Data-centre installers bring fibre into a rack on 12-fibre MPO trunks, but the equipment takes duplex LC patch cords. They need a closed, passive MPO to LC cassette that breaks one trunk out into six duplex LC ports. Three cassettes sit side by side in a 1U panel. Each must go in and, once its cables are unplugged, come out from the front without tools. The trunk enters at the rear, beside a second trunk port that is fitted but not wired, for later use. Unused ports need caps.

Plugs are single-mode with angled polish, to IEC 61754-7 (trunk, without pins) and IEC 61754-20 (cords). The rack stands indoors.

The maker is a sheet-metal and small-mouldings shop. It has no fibre polishing, and it folds each part with one bend radius.

| Item | Target or limit |
|---|---|
| Volume | 4,000 a year |
| Faceplate, set by the panel | 130 × 29 mm, each ±0.5 |
| Panel opening | 104 × 30 mm |
| Panel fixing holes | two, 6.4 mm, 118 mm apart |
| Panel thickness | 1.5 mm, 1.64 mm with its coating |
| Overall depth, caps fitted | 175 mm at most |
| Mass | 400 g at most |
| Fibre bend radius | 25 mm at least |
| Loss per path | 1.0 dB at most |
| Pull on any one front port | 40 N forward |
| Pull on the trunk port | 50 N rearward |
| Hand force at each fixing | 35 N at most |
| Temperature | -10 to 60 °C |

# The design

**What pulls on the box**

The cassette hangs from two plain holes in a thin panel. A 40 N pull on an end port, 38 mm off centre, puts 40 × (59 + 38) / 118 = 33 N on the nearer fixing. The weight adds a little. At 350 g, with its centre some 52 mm behind the panel, it gives 180 N·mm. Over the 14 mm from the fixings to the faceplate's top edge that is 13 N, or 7 N each. So each fixing must hold about 40 N, yet let go by hand. The trunk's 50 N presses the ears against the panel and asks nothing of the fixings.

**Room for the fibre sets the depth**

The inner LC plugs and the inner MPO plug face each other, with 56 mm between their boots. The simplest route is a fan-out block and then a direct S to each port. At the 25 mm limit, the S to the farthest port needs about 50 mm of length, and the block another 20. That is 70 mm. A longer box could take it within 175 mm, but there would be no slack for drawing a plug out to clean it.

I run the fibre over the plugs instead. Two 2 mm cables of six fibres leave the MPO plug and turn opposite ways to blocks bonded under the top, at the left and right. Single 0.9 mm tubes then turn back at the rear, and each block feeds the three ports on the opposite side. The turns are drawn at 30 mm radius or more. The rear adapters reach 21.9 mm above the base and the roof's inner face is at 27.6, so the tubes have a layer nearly 6 mm high. Their outermost turn reaches 108 mm behind the faceplate's front, just short of the rear screws' tips at 109.5. This fixes the body at 114.5 mm deep.

**The box**

A moulded housing would need a large tool for 4,000 a year, and any change of ports would mean recutting it. Folded sheet needs a new cutting file and at most new drilling jigs. I choose DC01 steel, 1 mm thick, powder coated. The sheet comes to about 280 g; at 1.5 mm it would be 420 g and over the limit by itself.

One shell makes the top, sides, rear wall and faceplate with its ears. It has six bends, all of 1 mm inside radius. The body is 101.6 mm wide, which passes the 104 mm opening. The floor is a separate flat plate. Outward flanges of 12 mm for its screws would make the body 126 mm wide, so the lips turn inward. They stop 17 mm or more short of the end walls, which lets the brake's punch in and later lets the front nut plate past.

Two M3 threads in a 1 mm lip are too few. Four blind rivet nuts give 4 mm of thread, and countersunk screws finish flush, so nothing catches as the cassette slides in.

**Holding the adapters**

The ports are bought flanged adapters: six LC duplex at 15.3 mm pitch in front, and two MPO at 16.2 mm behind. Each has two M2 screws. The wall alone would give two and a half threads, and sixteen loose nuts would be awkward inside a folded box. One tapped 2 mm steel frame behind each row gives five threads a screw. It slips over the adapters' inner ends and is zinc plated.

The MPO adapters have opposed keys, because the end faces are polished at 8 degrees. The inner MPO plug carries the alignment pins, as the trunk has none. The harness is bought terminated and polished, since we can't polish here.

**A latch that is loose, then solid**

Screws would need threads in the panel, and it has none. A plain snap-in clip that comes out at a 35 N hand pull also lets go at 35 N when a cord is pulled, and I need 40 N. I separate the two jobs.

A nylon grommet has three legs with a shoulder 6.6 mm across, which clicks through the 6.4 mm hole. A polycarbonate plunger runs inside it. With the knob out, its 1.6 mm neck lies between the legs' 2.2 mm bulges, so the tips can close 0.3 mm a side. Pushing the knob 4 mm drives a cone under the bulges and opens them to 3.2 mm, which should bring the shoulder to about 6.9. The 3.9 mm stem also slides under the shoulder. The bore there is 4.0, so at nominal sizes the shoulder can't be squeezed below about 6.5, still wider than the hole. At the worst of the drawn tolerances it could close to 6.3 and slip through, so these must be tightened. A 3.5 mm bead keeps the plunger home.

Pulled again, the plunger frees the legs, and its 3.8 mm tip stops against the bulges. Further pull draws the cassette out by its knobs. No metal spring is needed.

The legs' strain limits all this. A flat strip 0.85 mm thick and 6 mm long, bent 0.65 mm by the bead, strains 1.5 × 0.85 × 0.65 / 6² = 2.3%. The legs are curved and so deeper, and I expect about 3%. The plunger's 3.8 mm tip bends them 0.8 mm once, at assembly, which makes that 3.7%. The nylon grade's limit must be checked against both. Polycarbonate suits the plunger, which must keep its diameters in damp air.

The shoulder's 25 degree cone meets the panel's back edge. Ear and panel with their coats make 2.78 mm. I expect the cone to clamp stacks of 2.7 to 2.9, and thinner ones will have slight play.

**Making and assembly**

The shell and floor are laser cut, drilled and countersunk in jigs, and coated with the latch and rivet-nut holes masked. The latch parts are moulded in tools split along their axis.

1. Set the rivet nuts.
2. Put each grommet into its ear, turn it a sixth, and snap in the plunger.
3. Fit the adapters from outside, and screw them to the nut plates.
4. With the shell upside down, stick in three fibre clips, latch the LC plugs, bond the blocks and latch the MPO plug into the left adapter.
5. Dress the loop, and screw on the floor.
6. Test the fibre order and the loss, then fit the caps.

**Check against the brief**

- Fibre map: met, twelve fibres to six duplex ports, with a spare rear port. Every port has a cap.
- Faceplate: met at the nominal size, 130.1 × 28.7 mm coated. To stay inside the limits, the width must be cut within 0.3 mm and the height folded within 0.2 mm. The shell's ISO 2768-m allows 0.5 mm on the width, so the tighter limit has yet to be added. The body, 101.7 × 28.9 mm coated, passes the 104 × 30 mm opening.
- Panel holes and thickness: met, latches at 118 mm, drawn for the coated panel.
- Plug standards: the adapters are specified to IEC 61754-7 and 61754-20; the harness order must name them too.
- Depth: met, 155 mm from dust plugs to rear caps.
- Mass: met, about 350 g with paint and fibre.
- Bend radius: met, 30 mm at the tightest turn as routed.
- Loss: to be tested on every cassette.
- Trunk pull: to be tested. The rear wall hangs from its top bend, where 50 N × 12.3 mm over 101.6 mm of width gives 36 MPa; a third of that width would still see only about 110. But the pull reaches the ears through the faceplate's top bend, mostly near its two ends, and I can't say how much width works there. That has to be worked out before release.
- Front pull: to be tested. The faceplate is joined to the box only along its top. As a flat beam between the latches, without the top's help, it sees 1,160 N·mm from 40 N at a middle port. Faceplate and nut plate together have 4.2 mm⁴ at the screw line, so the nut plate reaches 1,160 × 1 / 4.2 = 276 MPa, at or past yield. The top must carry a share, still to be calculated, or the nut plate must be thicker: at 3 mm the same sum gives 144 MPa. DC01 can yield from 140, so that plate should be S235, which yields at 235. The model has 2 mm of DC01.
- Latch hold: to be tested. I estimate 110 N a latch, but only 60 N if the hole is 6.5 mm. The locked shoulder overlaps the hole by just 0.25 mm a side. I would like 0.3, but the legs' strain forbids it.
- Hand force: to be tested. I estimate 15 N in and 26 N out.
- Temperature: to be tested, for both loss and latch force, the latter also after a long spell locked, as nylon creeps.
- Volume: the processes suit 4,000 a year; not costed.

The box has no gasket, and narrow slits remain at the walls' free edges. The plugs and caps protect the polished faces, but the housing isn't dust-tight.

design.py (build123d, millimetres) builds the pieces and their assembly, and ends with product, the parts list, where each made piece names the folder of its shop programs. Its other words: bodies: what moves as one, the first standing still; joins: how the copies of a body hold; joints: a tree, each at 0 in the pose drawn; holds_by: the pair that keeps a setting, or hand, or load; loose: taken away before the rest moves; flexible: thin and springy; stops: copies that meet at the end of a range; followers: pushed along until they touch; cables: drawn only; order: each copy with the way it comes from, and how far; show: about six seconds of the product at work; set: formed after fitting; limbs: a latch, tab or flap that bends as part of its piece; yearly: how many are made in a year; spec: the ratings, loads, sizes and flows of such a product; turn: leaves its place by turning; tools: tool points with their payload; tolerances: datums, sizes and fits that matter, by piece.

FILE: design.py
"""MPO to LC fibre cassette: twelve fibres in an LGX-style steel box with two plunger latches."""
from math import cos, radians, sin, sqrt, tan

from build123d import *


# Housing
T, BEND_R = 1, 1
OUT_R = BEND_R + T
COAT = 0.07  # powder on each face
FACE_W, WIDTH, DEPTH, HEIGHT = 130, 101.6, 114.5, 28.6
MID = HEIGHT / 2
EAR_R, EDGE_R, FLOOR_R = 2.5, 0.5, 2
RELIEF, SEAM = 2.6, 0.5  # depth of the corner notches; gap at the walls' free edges
SIDE_FROM, SIDE_TO = 2.8, DEPTH - T - SEAM  # the sides start clear of the ears in the flat
SIDE_FOOT = T + 0.3  # the floor seats on the lips alone
FLOOR_L = DEPTH - T - SEAM
FLOOR_Y = DEPTH - FLOOR_L / 2
LIP_L, LIP_NOTCH_W, LIP_NOTCH_H = 76, 2.5, 2.5
LIP_W = 12  # inward lips that carry the floor
NUT_X, NUT_PITCH = WIDTH / 2 - 6.8, 60  # four M3 blind rivet nuts, set from outside after coating
NUT_HOLE, NUT_SINK, NUT_L, NUT_THREAD_Z = 5, 5.8, 6.5, 2.5
FLOOR_HOLE, FLOOR_SINK = 4.1, 5.4  # for M3 screws with small countersunk heads
NUT_PLATE_T, NUT_PLATE_RIM = 2, 2.2  # one diameter of thread behind each adapter screw

# LGX slot
LATCH_PITCH = 118
PANEL_HOLE, PANEL_T = 6.4, 1.5
STACK = T + PANEL_T + 4 * COAT  # ear and panel, each coated on both faces

# Mouldings
DRAFT = 0.5
GRIP = 0.1  # squeeze a side on dust plugs and caps

# LC duplex adapter, IEC 61754-20, on the SC simplex footprint; lengths from the optical plane
PORTS, PORT_PITCH = 6, 15.3
LC_W, LC_H, LC_L = 9.5, 13, 14.6
LC_FLANGE_L, LC_FLANGE_T, LC_SCREWS = 22, 1.7, 18
LC_PORT, LC_PITCH, LC_AXIS, LC_LEAD_IN = 4.69, 6.25, 1.35, 0.35
LC_STEP_X, LC_STEP = -1.8, 1.2  # the mouth is cut back on the lever's side
LC_RAILS, LC_EARS_W, LC_LEVER_W, LC_LEDGE_X, LC_ROOF_X = 3.4, 4.5, 2.5, -2.9, -4.1
LC_FLOOR, LC_CATCH, LC_BOSS_D, LC_BOSS = 1.1, 10, 2.92, 4
LC_WINDOW, LC_WINDOW_Z, LC_WINDOW_DEEP = (0.9, 2.2), 5.1, 0.5
SLEEVE_D, SLEEVE_L, FERRULE_D, LC_LIP_D = 1.62, 6.8, 1.249, 1.4
SLEEVE_BORE, SLEEVE_SEAT = 1.8, 3.55
DUST_L, DUST_HEAD_D, DUST_NECK_D = 13.3, 6, 4.3
DUST_RING_Z, DUST_RING_D = 2, LC_PORT + 2 * GRIP  # a ring that the port's walls squeeze
DUST_WEB = 4.5  # from the nose to the web between the bores

# MPO adapter, IEC 61754-7, keys opposed; lengths from the optical plane
MPO_PITCH = 16.2
MPO_W, MPO_H, MPO_L = 9.9, 15.2, 12.5
MPO_FLANGE_L, MPO_FLANGE_T, MPO_SCREWS = 25, 1.5, 20
MPO_SLOT = 2.3
MPO_MOUTH, MPO_LEAD_IN = (7.8, 12.7), 0.4
MPO_GUIDE, MPO_GUIDE_L, MPO_KEYWAY, MPO_FUNNEL = (5.05, 9.7), 4.5, (0.8, 2.6), 0.7
ARM_W, ARM_T, ARM_TIP, ARM_WINDOW_W, ARM_WINDOW_END = 2.2, 0.9, 9.8, 3.1, 10.1
ARM_ROOT_T, HOOK_GAP = 1.1, 8.6
MPO_CATCH = 8.3  # middle of the hooks' 45 degree backs: the mated plug's length of 8.2 to 8.4
HOOK_H = (MPO_GUIDE[1] - HOOK_GAP) / 2
CAP_L, CAP_PLATE_T, CAP_HANDLE, CAP_HANDLE_L = 13.1, 1.4, (6.5, 4.2), 6.7
CAP_NOSE, CAP_NOSE_Z, CAP_WALL, CAP_RIB_TAPER = (4.7, 8.3), 1.2, 1, 2

# Plunger latch; lengths from the faceplate's front. With the knob out, the legs' shoulder clicks through the panel's hole.
# Pushed home, the plunger spreads the shoulder to 6.9 and props the legs' tips. The shoulder's cone then presses on the
# hole's back edge, and the legs' spring clamps a coated ear and panel of 2.7 to 2.9 together; thinner ones are held with play.
LEGS, LEG_SLOT, GROMMET_D = 3, (0.8, 2.7), 6.6  # the slots widen from the axis to the outside
GROMMET_L = 6.8
KNOB_D, KNOB_OUT, COLLAR_H, STEM_D, SHOULDER_D, STROKE = 8.4, 11.4, 2.2, 3.9, 4.5, 4
CLAMP_CONE, CLAMP_D = 25, PANEL_HOLE - 0.15  # degrees; slack diameter at the panel's back, which locking spreads by 0.2
GROMMET_BORE, WAIST_D, BULGE_D, BULGE_L, HEEL_RELIEF = 4, 5.7, 2.2, 0.8, 0.15
GROOVE_D, GROOVE_W, GROOVE_FLAT, BARB_D, BARB_L = 5.6, T + 0.2, 2.75, PANEL_HOLE - 0.2, 0.5  # takes the coated ear
LATCH_HOLE, TONGUE_W = GROMMET_D + 0.3, 1.8  # bayonet hole in the ear
NECK_D, DETENT_D, BEAD_D, BEAD_L, TIP_D, TIP_L = 1.6, 3.2, 3.5, 0.3, 3.8, 1.6  # the neck lets the legs close 0.3
SEAT_END = GROMMET_L - STROKE + 0.4  # pushed home, the bead stands clear of the legs' tips, also when the nylon has swollen
STEM_END = 0  # the full stem backs the shoulder when pushed home, and leaves the legs free when pulled
RAMP, LEG_ROOT, LEG_SWING = 40, 0.8, 6.3  # the plunger's ramps; where the legs bend, and how far its bead spreads them

# One harness takes all twelve fibres from the left MPO port; the right port is a capped spare. Two cables of six fibres
# leave the plug's boot: fibres 1 to 6 go to ports 1 to 3, fibres 7 to 12 to ports 4 to 6
LC_PLUG_L, MPO_PLUG_L = 30, 32  # with short boots
CABLE_D, FIBRE_R, LANE = 2, 30.5, 1  # the cables; radius of the turns, and the pitch of the tubes
LOOP_Y = 75  # centre of the tubes' turn behind
BLOCK_X, BLOCK_W, BLOCK_L, BLOCK_H = 44, 5, 20, 6
TURNS = ((BLOCK_X, 44, 20.8), (-47, 36, 24.6))  # each cable's turn in front: x of its end, y of its centre, z of its start
CLIP_X, CLIP_W, CLIP_H, CLIP_L, CLIP_T = 21, 8, 4, 5, 1

# Places
CUTOUT_PLAY = 0.4  # leaves 0.25 after coating
PORT_XS = [(PORTS - 1) / 2 * PORT_PITCH - i * PORT_PITCH for i in range(PORTS)]  # port 1 is on the right
MPO_XS = [-MPO_PITCH / 2, MPO_PITCH / 2]
TRUNK_X = MPO_XS[0]
LATCH_XS = [-LATCH_PITCH / 2, LATCH_PITCH / 2]
LC_Y, MPO_Y = -LC_FLANGE_T, DEPTH + MPO_FLANGE_T
FIBRES = [(x + LC_AXIS, MID + s * LC_PITCH / 2) for x in PORT_XS for s in (1, -1)]
FRONT_SCREWS = [(x, MID + s * LC_SCREWS / 2) for x in PORT_XS for s in (1, -1)]
REAR_SCREWS = [(x, MID + s * MPO_SCREWS / 2) for x in MPO_XS for s in (1, -1)]
FLOOR_SCREWS = [(sx * NUT_X, FLOOR_Y + sy * NUT_PITCH / 2) for sx in (-1, 1) for sy in (-1, 1)]
SCREW_D, SCREW_PITCH, SCREW_L, SCREW_HOLE = 2, 0.4, 8, 2.4
FLOOR_SCREW_D, FLOOR_SCREW_PITCH, FLOOR_SCREW_L = 3, 0.5, 8
LOOP_X, LOOP_Z = BLOCK_X - FIBRE_R - LANE, HEIGHT - T - CLIP_T - CLIP_H / 2
CLIPS = [(0, LOOP_Y + FIBRE_R - LANE, 90), (-CLIP_X, LOOP_Y, 180), (CLIP_X, LOOP_Y, 0)]
TO_FRONT, TO_REAR = Rot(90, 0, 0), Rot(-90, 0, 0)
ON_BASE = (Align.CENTER, Align.MIN)
STANDING = (Align.CENTER, Align.CENTER, Align.MIN)


def flare(amount, angle=DRAFT, mode=Mode.ADD):
    """Extrudes the sketch along z so that it widens by the draft."""
    prisms = extrude(amount=amount, mode=Mode.PRIVATE)
    root = Plane(prisms.faces().sort_by(Axis.Z)[0 if amount > 0 else -1])
    add([prism.draft(prism.faces().filter_by(Plane.XY, reverse=True), root, angle) for prism in prisms.solids()], mode=mode)


def latch_hole():
    """Three tongues pass down the grommet's slots; a sixth of a turn seats them on the flats in its groove"""
    with BuildSketch() as hole:
        Circle(LATCH_HOLE / 2)
        with PolarLocations(GROOVE_D / 2, LEGS, start_angle=-90):
            Rectangle(T, TONGUE_W, align=(Align.MIN, Align.CENTER), mode=Mode.SUBTRACT)
    return hole.sketch


def make_shell():
    bayonet = latch_hole()
    with BuildPart() as shell:
        # Top with its four bends
        across = Plane(Pos(0, DEPTH - OUT_R, HEIGHT - RELIEF) * Plane.XZ.location)
        along = Plane(Pos(OUT_R - WIDTH / 2, DEPTH / 2, HEIGHT - RELIEF) * Plane.YZ.location)
        for plane, span, length in ((across, WIDTH, DEPTH - OUT_R - SIDE_FROM), (along, DEPTH, WIDTH - 2 * OUT_R)):
            with BuildSketch(plane):
                RectangleRounded(span, 2 * RELIEF, OUT_R)
                RectangleRounded(span - 2 * T, 2 * (RELIEF - T), BEND_R, mode=Mode.SUBTRACT)
                split(bisect_by=Plane.ZX)
            extrude(amount=length)
        # Side walls, notched at both ends of the lips
        with BuildSketch(Plane.YZ.offset(-WIDTH / 2), Plane.YZ.offset(WIDTH / 2 - T)):
            with Locations((SIDE_FROM, SIDE_FOOT)):
                Rectangle(SIDE_TO - SIDE_FROM, HEIGHT - RELIEF - SIDE_FOOT, align=Align.MIN)
            with Locations((FLOOR_Y, T)):
                Rectangle(LIP_L, OUT_R, align=ON_BASE, mode=Mode.SUBTRACT)
                with GridLocations(LIP_L + LIP_NOTCH_W, 0, 2, 1):
                    Rectangle(LIP_NOTCH_W, LIP_NOTCH_H, align=ON_BASE, mode=Mode.SUBTRACT)
        extrude(amount=T)
        # Lips
        with BuildSketch(Plane.XZ.offset(-FLOOR_Y)):
            with Locations((0, T + MID)):
                RectangleRounded(WIDTH, HEIGHT, OUT_R)
                RectangleRounded(WIDTH - 2 * T, HEIGHT - 2 * T, BEND_R, mode=Mode.SUBTRACT)
            Rectangle(WIDTH, T + OUT_R, align=ON_BASE, mode=Mode.INTERSECT)
            Rectangle(WIDTH - 2 * LIP_W, HEIGHT, mode=Mode.SUBTRACT)
        extrude(amount=LIP_L / 2, both=True)
        # Faceplate with its ears: LGX single slot
        with BuildSketch(Plane.XZ) as face:
            Rectangle(FACE_W, HEIGHT, align=ON_BASE)
            fillet(face.vertices().group_by(Axis.Y)[0], EAR_R)
            fillet(face.vertices().group_by(Axis.Y)[-1], EDGE_R)
            with Locations((0, HEIGHT)):
                Rectangle(WIDTH, 2 * RELIEF, mode=Mode.SUBTRACT)
            with Locations([(x, MID) for x in PORT_XS]):
                Rectangle(LC_W + CUTOUT_PLAY, LC_H + CUTOUT_PLAY, mode=Mode.SUBTRACT)
            with Locations([(x, MID) for x in LATCH_XS]):
                add(bayonet, mode=Mode.SUBTRACT)
            with Locations(FRONT_SCREWS):
                Circle(SCREW_HOLE / 2, mode=Mode.SUBTRACT)
        extrude(amount=-T)
        # Rear wall
        with BuildSketch(Plane.XZ.offset(-DEPTH)):
            with Locations((0, T + SEAM)):
                Rectangle(WIDTH, HEIGHT - RELIEF - T - SEAM, align=ON_BASE)
            with Locations([(x, MID) for x in MPO_XS]):
                Rectangle(MPO_W + CUTOUT_PLAY, MPO_H + CUTOUT_PLAY, mode=Mode.SUBTRACT)
            with Locations(REAR_SCREWS):
                Circle(SCREW_HOLE / 2, mode=Mode.SUBTRACT)
        extrude(amount=T)
        with Locations([Pos(x, y, T) * Rot(180, 0, 0) for x, y in FLOOR_SCREWS]):
            CounterSinkHole(NUT_HOLE / 2, NUT_SINK / 2, depth=T, counter_sink_angle=90)
    return shell.part


def make_floor():
    with BuildPart() as floor:
        with BuildSketch(), Locations((0, FLOOR_Y)):
            RectangleRounded(WIDTH, FLOOR_L, FLOOR_R)
        extrude(amount=T)
        with Locations([Pos(x, y) * Rot(180, 0, 0) for x, y in FLOOR_SCREWS]):
            CounterSinkHole(FLOOR_HOLE / 2, FLOOR_SINK / 2, counter_sink_angle=90)
    return floor.part


def nut_plate(xs, screws, body_w, body_h):
    """A tapped frame that slips over a row of adapters inside the wall"""
    window = max(xs) - min(xs) + body_w + CUTOUT_PLAY
    with BuildPart() as plate:
        with BuildSketch():
            RectangleRounded(window + 2 * NUT_PLATE_RIM, screws + 2 * NUT_PLATE_RIM, 1.5)
            Rectangle(window, body_h + CUTOUT_PLAY, mode=Mode.SUBTRACT)
        extrude(amount=NUT_PLATE_T)
        with Locations([(x, 0) for x in xs]), GridLocations(0, screws, 1, 2):
            Hole(SCREW_D / 2)
    return plate.part


def make_lc_nut_plate():
    return nut_plate(PORT_XS, LC_SCREWS, LC_W, LC_H)


def make_mpo_nut_plate():
    return nut_plate(MPO_XS, MPO_SCREWS, MPO_W, MPO_H)


def make_lc_adapter():
    leftward = (Align.MAX, Align.CENTER)
    with BuildPart() as adapter:
        with BuildSketch() as flange:
            Rectangle(LC_W, LC_FLANGE_L)
            chamfer(flange.vertices(), 1.1)
            with GridLocations(0, LC_SCREWS, 1, 2):
                Circle(SCREW_HOLE / 2, mode=Mode.SUBTRACT)
        extrude(amount=LC_FLANGE_T)
        Box(LC_W, LC_H, LC_L, align=STANDING)
        # Two square ports with a lead-in
        with Locations((LC_AXIS, 0, LC_FLOOR)), GridLocations(0, LC_PITCH, 1, 2):
            Box(LC_PORT, LC_PORT, LC_L, align=STANDING, mode=Mode.SUBTRACT)
        chamfer(adapter.faces().sort_by(Axis.Z)[-1].inner_wires().edges(), LC_LEAD_IN)
        # Rails guide the plug's frame, and its ears run beyond them; grooves in the far wall and its corners
        with BuildSketch(Plane.XY.offset(LC_FLOOR)), GridLocations(0, LC_PITCH, 1, 2):
            Rectangle(-LC_STEP_X, LC_RAILS, align=leftward)
            Rectangle(-LC_ROOF_X, LC_LEVER_W, align=leftward)
            with Locations((LC_STEP_X, 0)):
                Rectangle(LC_STEP_X - LC_LEDGE_X, LC_EARS_W, align=leftward)
            with Locations((LC_AXIS + LC_PORT / 2, 0)):
                Rectangle(0.9, 2)
                Rectangle(0.9, LC_PORT + 0.9, align=leftward)
        extrude(amount=LC_L, mode=Mode.SUBTRACT)
        # The ears rise behind two ledges
        with BuildSketch(Plane.XY.offset(LC_FLOOR)), Locations((LC_LEDGE_X, 0)), GridLocations(0, LC_PITCH, 1, 2):
            Rectangle(LC_LEDGE_X - LC_ROOF_X, LC_EARS_W, align=leftward)
        extrude(amount=LC_CATCH - LC_FLOOR, mode=Mode.SUBTRACT)
        with BuildSketch(Plane.XZ), Locations((LC_STEP_X, LC_L)):
            SlotOverall(LC_W, 2 * LC_STEP, align=leftward)
        extrude(amount=LC_H, both=True, mode=Mode.SUBTRACT)
        # Bosses whose lips keep the sleeves in
        with Locations((LC_AXIS, 0)), GridLocations(0, LC_PITCH, 1, 2):
            Cylinder(LC_BOSS_D / 2, LC_BOSS, align=STANDING)
            Cylinder(LC_LIP_D / 2, LC_BOSS, align=STANDING, mode=Mode.SUBTRACT)
            Cylinder(SLEEVE_BORE / 2, SLEEVE_SEAT, align=STANDING, mode=Mode.SUBTRACT)
        # The recess between the lever slots, and the side window as a blind pocket
        with BuildSketch(Plane.YZ.offset(LC_W / 2)), Locations((0, LC_WINDOW_Z)):
            Rectangle(*LC_WINDOW)
        extrude(amount=-LC_WINDOW_DEEP, mode=Mode.SUBTRACT)
        with Locations((-3.6, 0, LC_L - LC_STEP)):
            Box(1.2, 0.9, 1, mode=Mode.SUBTRACT)
        mirror(about=Plane.XY)
    return adapter.part


def make_lc_dust_plug():
    head, neck, band = DUST_HEAD_D / 2, DUST_NECK_D / 2, DUST_RING_D / 2
    with BuildPart() as plug:
        with BuildSketch(Plane.XZ) as section:
            Polygon((0, DUST_WEB), (0.95, DUST_WEB), (1, 0), (neck - 0.1, 0),
                    (band, DUST_RING_Z - 0.4), (band, DUST_RING_Z + 0.4), (neck, DUST_RING_Z + 1.2),
                    (neck, DUST_L - 1.1), (head, DUST_L - 1.1), (head, DUST_L), (2.2, DUST_L), (1.25, DUST_L - 1.2),
                    (1.15, DUST_WEB + 1), (0, DUST_WEB + 1), align=None)
            fillet(section.vertices().group_by(Axis.X)[-1], 0.3)
        revolve()
    return plug.part


def make_mpo_adapter():
    inner, hook = MPO_GUIDE[1] / 2, HOOK_GAP / 2
    with BuildPart() as adapter:
        with BuildSketch() as flange:
            Rectangle(MPO_W, MPO_FLANGE_L)
            chamfer(flange.vertices(), 2.2)
            with GridLocations(0, MPO_FLANGE_L, 1, 2):
                SlotCenterToCenter(MPO_FLANGE_L - MPO_SCREWS, MPO_SLOT, rotation=90, mode=Mode.SUBTRACT)
        extrude(amount=MPO_FLANGE_T)
        Box(MPO_W, MPO_H, MPO_L, align=STANDING)
        # MPO port: the mouth takes the plug's sleeve, the keyed guide its nose; both have a lead-in
        with Locations((0, 0, MPO_GUIDE_L)):
            Box(*MPO_MOUTH, MPO_L, align=STANDING, mode=Mode.SUBTRACT)
        Box(*MPO_GUIDE, MPO_L, mode=Mode.SUBTRACT)
        for level, lead_in in ((-1, MPO_LEAD_IN), (-2, MPO_FUNNEL)):
            chamfer(adapter.faces().filter_by(Plane.XY).sort_by(Axis.Z)[level].inner_wires().edges(), lead_in)
        with Locations((MPO_GUIDE[0] / 2, 0)):
            Box(2 * MPO_KEYWAY[0], MPO_KEYWAY[1], MPO_L, mode=Mode.SUBTRACT)
        # Notches in the rim
        with Locations((0, 0, MPO_L)):
            Box(MPO_MOUTH[0] + 1.1, 5, 6, mode=Mode.SUBTRACT)
            Box(ARM_WINDOW_W, MPO_H, 0.6, mode=Mode.SUBTRACT)
        # Two hooked arms, each in a window
        with Locations((0, 0, MPO_FLANGE_T)):
            Box(ARM_WINDOW_W, MPO_H, ARM_WINDOW_END - MPO_FLANGE_T, align=STANDING, mode=Mode.SUBTRACT)
        with BuildSketch(Plane.YZ):
            Polygon((inner, MPO_FLANGE_T), (inner + ARM_ROOT_T, MPO_FLANGE_T), (inner + ARM_T, ARM_TIP), (inner + 0.1, ARM_TIP),
                    (hook, ARM_TIP - 1), (hook, MPO_CATCH + HOOK_H / 2), (inner, MPO_CATCH - HOOK_H / 2), align=None)
            mirror(about=Plane.YZ)
        extrude(amount=ARM_W / 2, both=True)
        add(adapter.part.rotate(Axis.Y, 180))
    return adapter.part


def make_mpo_dust_cap():
    rib = CAP_L - CAP_PLATE_T - MPO_GUIDE_L
    with BuildPart() as cap:
        with BuildSketch(Plane.XY.offset(CAP_L)):
            RectangleRounded(*(size - 0.2 for size in MPO_MOUTH), 0.6)
        extrude(amount=-CAP_PLATE_T)
        with BuildSketch(Plane.XY.offset(CAP_L)):
            SlotOverall(*CAP_HANDLE, rotation=90)
        extrude(amount=CAP_HANDLE_L, taper=DRAFT)
        fillet(cap.faces().filter_by(Plane.XY).sort_by(Axis.Z)[1].inner_wires()[0].edges(), 1.4)
        fillet(cap.edges().group_by(Axis.Z)[-1], 0.3)
        # The nose passes between the hooks and shrouds the ferrule
        with BuildSketch(Plane.XY.offset(CAP_NOSE_Z)):
            RectangleRounded(*CAP_NOSE, 1.3)
        flare(CAP_L - CAP_NOSE_Z)
        # Four tapered ribs wedge in the mouth and stop on its floor
        with BuildSketch(Plane.XY.offset(MPO_GUIDE_L)), GridLocations(0, 6.4, 1, 2):
            SlotOverall(MPO_MOUTH[0] + 2 * (GRIP - rib * tan(radians(CAP_RIB_TAPER))), CAP_WALL)
        flare(rib, CAP_RIB_TAPER)
        # Nose and handle are cored out
        with BuildSketch(Plane.XY.offset(CAP_L - CAP_WALL)):
            RectangleRounded(*(size - 2 * CAP_WALL for size in CAP_NOSE), 0.4)
        flare(CAP_WALL - CAP_L, mode=Mode.SUBTRACT)
        with BuildSketch(Plane.XY.offset(CAP_L - CAP_WALL)):
            SlotOverall(*(size - 2 * CAP_WALL for size in CAP_HANDLE), rotation=90)
        extrude(amount=CAP_HANDLE_L, taper=DRAFT, mode=Mode.SUBTRACT)
    return cap.part


def grommet_slots(length=GROMMET_L):
    narrow, wide, out = *(width / 2 for width in LEG_SLOT), LATCH_HOLE / 2
    with BuildPart() as slots:
        with BuildSketch(), PolarLocations(0, LEGS, start_angle=-90):
            Polygon((0, -narrow), (out, -wide), (out, wide), (0, narrow), align=None)
        flare(length)
    return slots.part


def ramp(rise, angle=RAMP):
    return rise / tan(radians(angle))


def make_latch_grommet():
    slots = grommet_slots()
    bore, groove, barb, waist, crest, bulge = (d / 2 for d in (GROMMET_BORE, GROOVE_D, BARB_D, WAIST_D, GROMMET_D, BULGE_D))
    waist_z, crest_z = (STACK + ramp(r - CLAMP_D / 2, CLAMP_CONE) for r in (waist, crest))
    heel, heel_z = bulge + HEEL_RELIEF, GROMMET_L - BULGE_L  # the bulges bear on the plunger with their tips when spread
    with BuildPart() as grommet:
        # Flange, groove for the ear, barb that centres in the panel's hole, clamping shoulder, nose and inner bulge
        with BuildSketch(Plane.XZ) as section:
            Polygon((bore, -COLLAR_H), (2.5, -COLLAR_H), (2.8, -1.7), (KNOB_D / 2, -1.4), (KNOB_D / 2, 0), (groove, 0),
                    (groove + 0.1, GROOVE_W), (barb, GROOVE_W), (barb, GROOVE_W + BARB_L), (waist, waist_z),
                    (crest, crest_z), (crest, crest_z + 0.3), (waist, crest_z + 1.5), (waist, heel_z), (2.3, GROMMET_L),
                    (bulge, GROMMET_L), (heel, heel_z), (bore, heel_z - ramp(bore - heel)), align=None)
            fillet(section.vertices().group_by(Axis.X)[-1].sort_by(Axis.Y)[0], 0.5)
        revolve()
        add(slots, mode=Mode.SUBTRACT)
        # The ear's tongues click onto three flats, which keep the grommet from turning back
        with BuildSketch(), PolarLocations(GROOVE_FLAT, LEGS, start_angle=90):
            Rectangle(T, 2 * TONGUE_W, align=(Align.MIN, Align.CENTER))
        extrude(amount=GROOVE_W, mode=Mode.SUBTRACT)
    return grommet.part

def make_latch_plunger():
    knob, shoulder, stem, neck, detent, bead, tip = (d / 2 for d in (KNOB_D, SHOULDER_D, STEM_D, NECK_D, DETENT_D, BEAD_D, TIP_D))
    stop, rim = -COLLAR_H - STROKE, 0.7 - KNOB_OUT
    seat_from, bead_from = STEM_END + ramp(stem - detent), SEAT_END + ramp(bead - detent)
    with BuildPart() as plunger:
        with BuildSketch(Plane.XZ) as section:
            with BuildLine():
                TangentArc((0, -KNOB_OUT), (knob, rim), tangent=(1, 0))
                Polyline((knob, rim), (knob, rim + 0.9), (shoulder + 1, rim + 1.1))
                RadiusArc((shoulder + 1, rim + 1.1), (shoulder, rim + 2.3), 1.2)
                # Detent groove, bead, spreading cone, neck and captive tip
                Polyline((shoulder, rim + 2.3), (shoulder, stop), (stem, stop), (stem, STEM_END),
                         (detent, seat_from), (detent, SEAT_END), (bead, bead_from), (bead, bead_from + BEAD_L),
                         (neck, bead_from + BEAD_L + ramp(bead - neck)), (neck, GROMMET_L), (tip, GROMMET_L),
                         (tip, GROMMET_L + 0.9), (1.1, GROMMET_L + TIP_L), (0, GROMMET_L + TIP_L), (0, -KNOB_OUT))
            make_face()
            fillet(section.vertices().group_by(Axis.X)[-1], 0.3)
        revolve()
    return plunger.part


def make_split_sleeve():
    """Aligns two LC ferrules"""
    with BuildPart() as sleeve:
        with BuildSketch():
            Circle(SLEEVE_D / 2)
            Circle(FERRULE_D / 2, mode=Mode.SUBTRACT)
            Rectangle(0.2, SLEEVE_D, align=ON_BASE, mode=Mode.SUBTRACT)
        extrude(amount=SLEEVE_L / 2, both=True)
    return sleeve.part


def make_lc_plug():
    """IEC 61754-20 plug with its sprung ferrule, lever and boot"""
    frame, front, back = 4.56, LC_CATCH - 8.6, 22
    with BuildPart() as plug:
        with Locations((0, 0, front)):
            Box(frame, frame, back - front, align=STANDING)
            Cylinder(LC_BOSS_D / 2 + 0.1, 3.2, align=STANDING, mode=Mode.SUBTRACT)
        with Locations((0, 0, front - 1.8)):
            Cylinder(FERRULE_D / 2, 6, align=STANDING)
        with Locations((0, 0, back)):
            Cone(2.2, 0.9, LC_PLUG_L - back, align=STANDING)
        with BuildSketch(Plane.XZ):
            Polygon((-2.2, 2), (-2.2, 3.2), (-2.6, 3.2), (-4.2, 10), (-4.4, 14), (-5.6, 18), (-6.6, 18), (-5.1, 14),
                    (-4.9, 10), (-3, 2), align=None)
        extrude(amount=2.3 / 2, both=True)
        with BuildSketch(Plane.XZ):
            Polygon((-3.8, LC_CATCH - 2), (-4.2, LC_CATCH), (-5, LC_CATCH), align=None)
        extrude(amount=4.3 / 2, both=True)
    return plug.part


def make_mpo_plug():
    """IEC 61754-7 pinned plug: its sprung MT ferrule stands 9 ahead of the latch shoulder until it is mated"""
    width, height = (size - 0.15 for size in MPO_GUIDE)
    inner, face, back = MPO_GUIDE[1] / 2, MPO_CATCH - 9, 25
    with BuildPart() as plug:
        with Locations((0, 0, face)):
            Box(2.5, 6.4, 2, align=STANDING)
            with GridLocations(0, 4.6, 1, 2):
                Cylinder(0.35, 4.6)
        with BuildSketch(Plane.XY.offset(face + 1.2)):
            RectangleRounded(width, height, 0.8)
            Rectangle(width / 2 + 0.7, 2.4, align=(Align.MIN, Align.CENTER))
        extrude(amount=back - face - 1.2)
        # The sliding sleeve locks the hooks in their recesses
        with BuildSketch(Plane.XY.offset(MPO_CATCH)):
            RectangleRounded(*(size - 0.2 for size in MPO_MOUTH), 2)
        extrude(amount=13)
        with BuildSketch(Plane.YZ):
            Polygon((inner, MPO_CATCH - HOOK_H / 2), (inner + ARM_T + 0.15, MPO_CATCH - HOOK_H / 2), (inner + ARM_T + 0.15, ARM_TIP + 0.4),
                    (HOOK_GAP / 2, ARM_TIP + 0.4), (HOOK_GAP / 2, MPO_CATCH + HOOK_H / 2), align=None)
            mirror(about=Plane.YZ)
        extrude(amount=1.5, both=True, mode=Mode.SUBTRACT)
        with Locations((0, 0, back)):
            Cone(2.4, CABLE_D + 0.2, MPO_PLUG_L - back, align=STANDING)
    return plug.part


def make_fan_out_block():
    """Where a round cable divides into six tubes; it is bonded under the top"""
    with BuildPart() as block:
        with BuildSketch(Plane.XZ):
            RectangleRounded(BLOCK_W, BLOCK_H, 0.5, align=(Align.CENTER, Align.MAX))
        extrude(amount=BLOCK_L)
    return block.part


def make_fibre_clip():
    """A slit loop on an adhesive foot"""
    with BuildPart() as clip:
        with BuildSketch(Plane.XZ):
            RectangleRounded(CLIP_W + 2 * CLIP_T, CLIP_H + 2 * CLIP_T, 1.8)
            with Locations((0, CLIP_H / 2)):
                Rectangle(12, CLIP_T, align=ON_BASE)
            RectangleRounded(CLIP_W, CLIP_H, 0.8, mode=Mode.SUBTRACT)
            Rectangle(CLIP_W, 0.6, align=(Align.MAX, Align.CENTER), mode=Mode.SUBTRACT)
        extrude(amount=CLIP_L / 2, both=True)
    return clip.part


def cross_recess(across, deep):
    with BuildPart() as recess:
        with BuildSketch(Plane.XZ, Plane.YZ):
            Polygon((-across / 2, 0), (-0.3, -deep), (0.3, -deep), (across / 2, 0), align=None)
        extrude(amount=0.25, both=True)
    return recess.part


def make_adapter_screw():
    head_d, head_h = 3.5, 1.3
    recess = Pos(0, 0, head_h) * cross_recess(2.2, 1.1)
    with BuildPart() as screw:
        Cylinder(head_d / 2, head_h, align=STANDING)
        fillet(screw.edges().sort_by(Axis.Z)[-1], 0.7)
        with Locations((0, 0, -SCREW_L)):
            Cylinder(SCREW_D / 2, SCREW_L, align=STANDING)
        chamfer(screw.edges().sort_by(Axis.Z)[0], 0.25)
        add(recess, mode=Mode.SUBTRACT)
    return screw.part


def make_floor_screw():
    """Countersunk, with a small head"""
    head, sink, shank = 5 / 2, FLOOR_SINK / 2, FLOOR_SCREW_D / 2
    recess = cross_recess(2.9, 1.5)
    with BuildPart() as screw:
        with BuildSketch(Plane.XZ):
            Polygon((0, 0), (0, -FLOOR_SCREW_L), (shank, -FLOOR_SCREW_L), (shank, shank - sink), (head, head - sink),
                    (head, 0), align=None)
        revolve()
        add(recess, mode=Mode.SUBTRACT)
    return screw.part


def make_rivet_nut():
    """As set: its head lies flush in the lip, and its shank has folded out behind it"""
    body, mouth, thread = NUT_HOLE / 2, NUT_HOLE / 2 - 0.5, FLOOR_SCREW_D / 2
    with BuildPart() as nut:
        with BuildSketch(Plane.XZ):
            Polygon((mouth, 0), (NUT_SINK / 2, 0), (body, NUT_SINK / 2 - body), (body, T), (body + 0.8, T), (body + 0.8, T + 1),
                    (body, T + 1), (body, NUT_L), (thread, NUT_L), (thread, NUT_THREAD_Z), (mouth, NUT_THREAD_Z - 0.5), align=None)
        revolve()
    return nut.part


def arcs(start, heading, *points):
    """Places and directions along tangent arcs and straights through the points."""
    route = [(Vector(start), Vector(heading))]
    for point in map(Vector, points):
        at, way = route[-1]
        if point != at:
            edge = TangentArc(at, point, tangent=way) if way.cross(point - at).length > 0.01 else Line(at, point)
            route += [(edge @ (step / 6), edge % (step / 6)) for step in range(1, 7)]
    return [["housing", list(at), list(way)] for at, way in route]


def cable_route(x, y, z):
    """From the MPO plug a cable climbs outward in an S, and turns over the LC plugs to the block on the side of x"""
    side = 1 if x > 0 else -1
    boot, block = Vector(TRUNK_X - side * CABLE_D / 2, MPO_Y - MPO_PLUG_L, MID), Vector(side * BLOCK_X, LOOP_Y - BLOCK_L, LOOP_Z)
    start, end = Vector(x - side * 2 * FIBRE_R, y, z), Vector(x, y, LOOP_Z)
    apex = (start + end) / 2 - Vector(0, (end - start).length / 2)
    return arcs(boot, (0, -1, 0), (boot + start) / 2, start, apex, end, (end + block) / 2, block)


def fibre_route(x, z):
    """From the block a tube turns back over the MPO plugs, and comes down in an S to the LC plug at x, z"""
    side = 1 if x < 0 else -1
    r = FIBRE_R + abs(x) // PORT_PITCH * LANE
    lane, level = -side * max(abs(x), r - LOOP_X), LOOP_Z + (side + (z - MID) / LC_PITCH) * LANE
    boot, shift = Vector(x, LC_Y + LC_PLUG_L, z), Vector(lane - x, level - z).length
    top = Vector(lane, boot.Y + sqrt(shift * (4 * FIBRE_R - shift)), level)
    return arcs((side * (LOOP_X + r), LOOP_Y, level), (0, 1, 0), (side * LOOP_X, LOOP_Y + r, level),
                (lane + side * r, LOOP_Y + r, level), (lane, LOOP_Y, level), top, (top + boot) / 2, boot)


def grommet_leg(latch, leg):
    """One of a grommet's three legs: it bends over its length, which gives the clamp its spring; taken as a turn at the root"""
    angle, root = radians(90 + 360 / LEGS * leg), (GROOVE_D + GROMMET_BORE) / 4
    r, gap = KNOB_D / 2, BULGE_D / 4
    (x0, y0), (x1, y1) = [((-r, gap), (r, r)), ((-r, -r), (0, gap)), ((0, -r), (r, gap))][leg]
    return {"name": f"leg {latch}{'abc'[leg]}", "of": f"Latch grommet-{latch}", "box": [[x0, y0, LEG_ROOT], [x1, y1, GROMMET_L + 1]],
            "at": [LATCH_XS[latch - 1] + root * cos(angle), LEG_ROOT, MID - root * sin(angle)], "axis": [-sin(angle), 0, -cos(angle)], "range": [0, LEG_SWING]}


if __name__ == "__main__":
    lc_adapter, mpo_adapter, dust_plug, dust_cap = make_lc_adapter(), make_mpo_adapter(), make_lc_dust_plug(), make_mpo_dust_cap()
    grommet, plunger, sleeve = make_latch_grommet(), make_latch_plunger(), make_split_sleeve()
    lc_plug, mpo_plug, block, clip = make_lc_plug(), make_mpo_plug(), make_fan_out_block(), make_fibre_clip()
    screw, floor_screw, nut = make_adapter_screw(), make_floor_screw(), make_rivet_nut()
    key_opposed = TO_REAR * Rot(0, 180, 0)
    assembly = Compound(children=[
        Location() * make_shell(),  # Shell-1
        Location() * make_floor(),  # Floor-1
        *[Pos(x, y, T) * nut for x, y in FLOOR_SCREWS],  # Rivet nut
        *[Pos(x, y, 0) * Rot(180, 0, 0) * floor_screw for x, y in FLOOR_SCREWS],  # Floor screw
        *[Pos(x, LC_Y, MID) * TO_FRONT * lc_adapter for x in PORT_XS],  # LC adapter
        *[Pos(x, LC_Y, z) * TO_REAR * sleeve for x, z in FIBRES],  # Split sleeve
        *[Pos(x, LC_Y - LC_BOSS, z) * TO_FRONT * dust_plug for x, z in FIBRES],  # LC dust plug
        *[Pos(x, MPO_Y, MID) * TO_REAR * mpo_adapter for x in MPO_XS],  # MPO adapter
        *[Pos(x, MPO_Y, MID) * TO_REAR * dust_cap for x in MPO_XS],  # MPO dust cap
        Pos(0, T, MID) * TO_REAR * make_lc_nut_plate(),  # LC nut plate-1
        Pos(0, DEPTH - T, MID) * TO_FRONT * make_mpo_nut_plate(),  # MPO nut plate-1
        *[Pos(x, LC_Y - LC_FLANGE_T, z) * TO_FRONT * screw for x, z in FRONT_SCREWS],  # Adapter screw
        *[Pos(x, MPO_Y + MPO_FLANGE_T, z) * TO_REAR * screw for x, z in REAR_SCREWS],  # Adapter screw
        *[Pos(x, 0, MID) * TO_REAR * grommet for x in LATCH_XS],  # Latch grommet
        *[Pos(x, 0, MID) * TO_REAR * plunger for x in LATCH_XS],  # Latch plunger
        *[Pos(x, LC_Y, z) * TO_REAR * lc_plug for x, z in FIBRES],  # LC plug
        Pos(TRUNK_X, MPO_Y, MID) * key_opposed * mpo_plug,  # MPO plug-1
        *[Pos(x, LOOP_Y, HEIGHT - T) * block for x in (BLOCK_X, -BLOCK_X)],  # Fan-out block
        *[Pos(x, y, LOOP_Z) * Rot(0, 0, turn) * clip for x, y, turn in CLIPS],  # Fibre clip
    ])

EACH_FIBRE, EACH_PORT, BOTH = range(1, 2 * PORTS + 1), range(1, PORTS + 1), (1, 2)
FRONT, REAR, BELOW = [0, -1, 0], [0, 1, 0], [0, 0, -1]
FINE = [-0.05, 0.05]
LC_ADAPTER = "LC/APC duplex adapter with zirconia sleeves, flanged SC footprint, IEC 61754-20"
HARNESS = "MPO to 12 LC fan-out harness, G.657.A2"
LIMBS = [grommet_leg(n, leg) for n in BOTH for leg in range(LEGS)]

product = {
    "name": "MPO to LC fibre cassette",
    "yearly": 4000,
    "pieces": {
        "Shell": {"folder": "shell", "material": "steel DC01", "finish": "#38383b paint"},  # textured powder coat, like the floor
        "Floor": {"folder": "floor", "material": "steel DC01", "finish": "#38383b paint"},
        "LC nut plate": {"folder": "lc_nut_plate", "material": "steel DC01", "finish": "zinc steel"},
        "MPO nut plate": {"folder": "mpo_nut_plate", "material": "steel DC01", "finish": "zinc steel"},
        "Latch grommet": {"folder": "latch_grommet", "material": "PA6 V0", "finish": "black plastic", "flexible": True},
        "Latch plunger": {"folder": "latch_plunger", "material": "PC V0", "finish": "black plastic"},
        "LC adapter": {"bought": LC_ADAPTER, "material": "PBT-GF30 V0", "finish": "#86b83c plastic"},
        "Split sleeve": {"bought": LC_ADAPTER, "material": "ceramic", "finish": "white ceramic", "grams": 0.03},
        "LC dust plug": {"bought": "dust plug for an LC adapter", "material": "LDPE", "finish": "white plastic", "flexible": True},
        "MPO adapter": {"bought": "flanged MPO adapter, keys opposed, IEC 61754-7", "material": "PEI", "finish": "black plastic", "grams": 2.3},
        "MPO dust cap": {"bought": "dust cap for an MPO adapter", "material": "LDPE", "finish": "black plastic", "flexible": True},
        "Rivet nut": {"bought": "blind rivet nut M3, small countersunk head", "material": "steel", "finish": "zinc steel", "set": True,
                      "threads": [{"male": False, "d": FLOOR_SCREW_D, "pitch": FLOOR_SCREW_PITCH, "from": [0, 0, NUT_THREAD_Z], "to": [0, 0, NUT_L]}]},
        "Floor screw": {"bought": "cross-recess countersunk screw M3x8, small head", "material": "steel", "finish": "blackened steel",
                        "threads": [{"male": True, "d": FLOOR_SCREW_D, "pitch": FLOOR_SCREW_PITCH, "from": [0, 0, -1.2], "to": [0, 0, -FLOOR_SCREW_L]}]},
        "Adapter screw": {"bought": "cross-recess pan head screw M2x8, JIS B 1111, with a nylon locking patch", "material": "steel", "finish": "nickel",
                          "threads": [{"male": True, "d": SCREW_D, "pitch": SCREW_PITCH, "from": [0, 0, 0], "to": [0, 0, -SCREW_L]}]},
        "LC plug": {"bought": f"short-boot LC/APC plug of an {HARNESS}", "material": "PEI", "finish": "green plastic", "grams": 0.8},
        "MPO plug": {"bought": f"short-boot pinned MPO/APC plug of an {HARNESS}", "material": "PEI", "finish": "green plastic", "grams": 3},
        "Fan-out block": {"bought": f"block of an {HARNESS}", "material": "ABS", "finish": "black plastic", "grams": 0.7},
        "Fibre clip": {"bought": "self-adhesive nylon cable clip", "material": "PA6", "finish": "white plastic", "grams": 0.3},
    },
    "bodies": {
        "housing": ["Shell-1"],
        **{f"plunger {n}": [f"Latch plunger-{n}"] for n in BOTH},
        **{f"dust plug {n}": [f"LC dust plug-{n}"] for n in EACH_FIBRE},
        **{f"dust cap {n}": [f"MPO dust cap-{n}"] for n in BOTH},
    },
    "joins": [
        *[[f"Rivet nut-{n}", "Shell-1", "stake"] for n in range(1, 5)],
        *[[f"Latch grommet-{n}", "Shell-1", "snap"] for n in BOTH],
        *[[f"LC plug-{n}", f"LC adapter-{(n + 1) // 2}", "snap"] for n in EACH_FIBRE],
        ["MPO plug-1", "MPO adapter-1", "snap"],
        # Adhesive pads, drawn without thickness
        *[[f"Fibre clip-{n}", "Shell-1", "glue"] for n in (1, 2, 3)],
        *[[f"Fan-out block-{n}", "Shell-1", "glue"] for n in BOTH],
    ],
    "joints": [
        *[{"name": f"latch {n}", "type": "slide", "on": "housing", "moves": f"plunger {n}", "at": [x, 0, MID], "axis": REAR,
           "range": [0, STROKE], "holds_by": [f"Latch grommet-{n}", f"Latch plunger-{n}"]} for n, x in enumerate(LATCH_XS, 1)],
        # Plugs and caps stick by friction and pull right out
        *[{"name": f"unplug {n}", "type": "slide", "on": "housing", "moves": f"dust plug {n}", "at": [x, LC_Y - LC_L, z], "axis": FRONT,
           "range": [0, 20], "loose": True} for n, (x, z) in enumerate(FIBRES, 1)],
        *[{"name": f"uncap {n}", "type": "slide", "on": "housing", "moves": f"dust cap {n}", "at": [x, MPO_Y + MPO_L, MID], "axis": REAR,
           "range": [0, 20], "loose": True} for n, x in enumerate(MPO_XS, 1)],
    ],
    "limbs": LIMBS,
    "followers": [{"joint": leg["name"], "between": [leg["name"], leg["of"].replace("grommet", "plunger")], "toward": -1} for leg in LIMBS],
    "stops": [{"joint": f"latch {n}", "at": at, "between": [f"Latch plunger-{n}", on]}
              for n in BOTH for at, on in ((0, f"leg {n}a"), (STROKE, f"Latch grommet-{n}"))],
    "cables": [
        *[{"d": CABLE_D, "finish": "yellow plastic", "through": cable_route(*turn)} for turn in TURNS],
        *[{"d": 0.9, "finish": "yellow plastic", "through": fibre_route(x, z)} for x, z in FIBRES],
    ],
    "order": [
        {"put": ["Shell-1"]},
        {"put": [f"Rivet nut-{n}" for n in range(1, 5)], "from": BELOW, "travel": 15},
        *[{"put": [f"Latch grommet-{n}"], "turn": {"at": [x, 0, MID], "axis": REAR, "angle": 180 / LEGS}, "from": FRONT, "travel": 30}
          for n, x in enumerate(LATCH_XS, 1)],
        {"put": ["Latch plunger-1", "Latch plunger-2"], "from": FRONT, "travel": 30},
        *[{"put": [f"LC adapter-{n}", f"Split sleeve-{2 * n - 1}", f"Split sleeve-{2 * n}"], "from": FRONT, "travel": 35} for n in EACH_PORT],
        {"put": ["LC nut plate-1"], "path": [[0, 14, 0], [0, 0, -30]]},
        {"put": [f"Adapter screw-{n}" for n in range(1, 13)], "from": FRONT, "travel": 25},
        {"put": ["MPO adapter-1", "MPO adapter-2"], "from": REAR, "travel": 30},
        {"put": ["MPO nut plate-1"], "path": [[0, -14, 0], [0, 0, -30]]},
        {"put": [f"Adapter screw-{n}" for n in range(13, 17)], "from": REAR, "travel": 25},
        {"put": [f"Fibre clip-{n}" for n in (1, 2, 3)], "from": BELOW, "travel": 35},
        *[{"put": [f"LC plug-{n}"], "path": [[0, 35, 0], [-x, 0, 0], [0, 0, -30]]} for n, (x, z) in enumerate(FIBRES, 1)],
        *[{"put": [f"Fan-out block-{n}"], "path": [[0, 0, -3], [inward, 0, 0], [0, 0, -30]]} for n, inward in ((1, -10), (2, 10))],
        {"put": ["MPO plug-1"], "path": [[0, -17, 0], [0, 0, -30]]},
        {"put": ["Floor-1"], "from": BELOW, "travel": 15},
        {"put": [f"Floor screw-{n}" for n in range(1, 5)], "from": BELOW, "travel": 15},
        *[{"put": [f"LC dust plug-{n}" for n in EACH_FIBRE[row::2]], "from": FRONT, "travel": 20} for row in (0, 1)],
        {"put": ["MPO dust cap-1", "MPO dust cap-2"], "from": REAR, "travel": 20},
    ],
    "show": [
        {"move": {"latch 1": STROKE, "latch 2": STROKE}, "seconds": 1.2},
        {"move": {"uncap 1": 20}, "seconds": 0.8},
        {"move": {f"unplug {n}": 20 for n in EACH_FIBRE}, "seconds": 1.4},
        {"move": {"uncap 1": 0, **{f"unplug {n}": 0 for n in EACH_FIBRE}}, "seconds": 1.4},
        {"move": {"latch 1": 0, "latch 2": 0}, "seconds": 1.2},
    ],
    "tolerances": {
        # The shell's first datum is the back of the ears, which seats on the panel
        "Shell": {"general": "ISO 2768-mK", "datums": [[LATCH_XS[1], T, EAR_R], [0, DEPTH / 2, HEIGHT], [LATCH_XS[0], T / 2, MID]],
                  "features": [{"at": [x, T / 2, MID], "size": [-0.05, 0.1], "position": 0.2} for x in LATCH_XS]},
        **{name: {"general": "ISO 2768-mK", "features": [{"at": [x, s * screws / 2, NUT_PLATE_T / 2], "position": 0.2} for x in xs for s in (1, -1)]}
           for name, xs, screws in (("LC nut plate", PORT_XS, LC_SCREWS), ("MPO nut plate", MPO_XS, MPO_SCREWS))},
        "Latch grommet": {"datums": [[0, KNOB_D / 2 - 0.4, 0], [0, 0, -1]], "features": [
            {"at": [0, 0, -1], "d": GROMMET_BORE, "size": [0, 0.1]}, {"at": [0, GROOVE_FLAT, T / 2], "place": 0.05},
            {"at": [0, GROMMET_D / 2, STACK + 0.5], "size": FINE}]},
        "Latch plunger": {"datums": [[STEM_D / 2, 0, -COLLAR_H]], "features": [
            {"at": [0, 0, z], "d": d, "size": FINE} for d, z in ((STEM_D, -COLLAR_H), (DETENT_D, GROMMET_L - STROKE - 0.4), (BEAD_D, SEAT_END + BEAD_L))]},
    },
    "spec": {
        "size": [FACE_W, 155, HEIGHT], "grams": 330, "celsius": [-10, 60],
        "mates": [["LC adapter-1", "LC adapter"], ["LC plug-1", "LC plug"], ["MPO plug-1", "MT ferrule"], ["Shell-1", f"holes {LATCH_PITCH}"]],
        "swap": {"pull": FRONT, "grip": "Latch plunger-2", "release": "latch 2", "tools": False},  # both knobs are pulled
        "loads": [*[{"joint": f"latch {n}", "newtons": 35} for n in BOTH],
                  {"on": "LC adapter-1", "newtons": 40, "way": FRONT}, {"on": "MPO adapter-1", "newtons": 50, "way": REAR}],  # pulls on the cords
    },
}
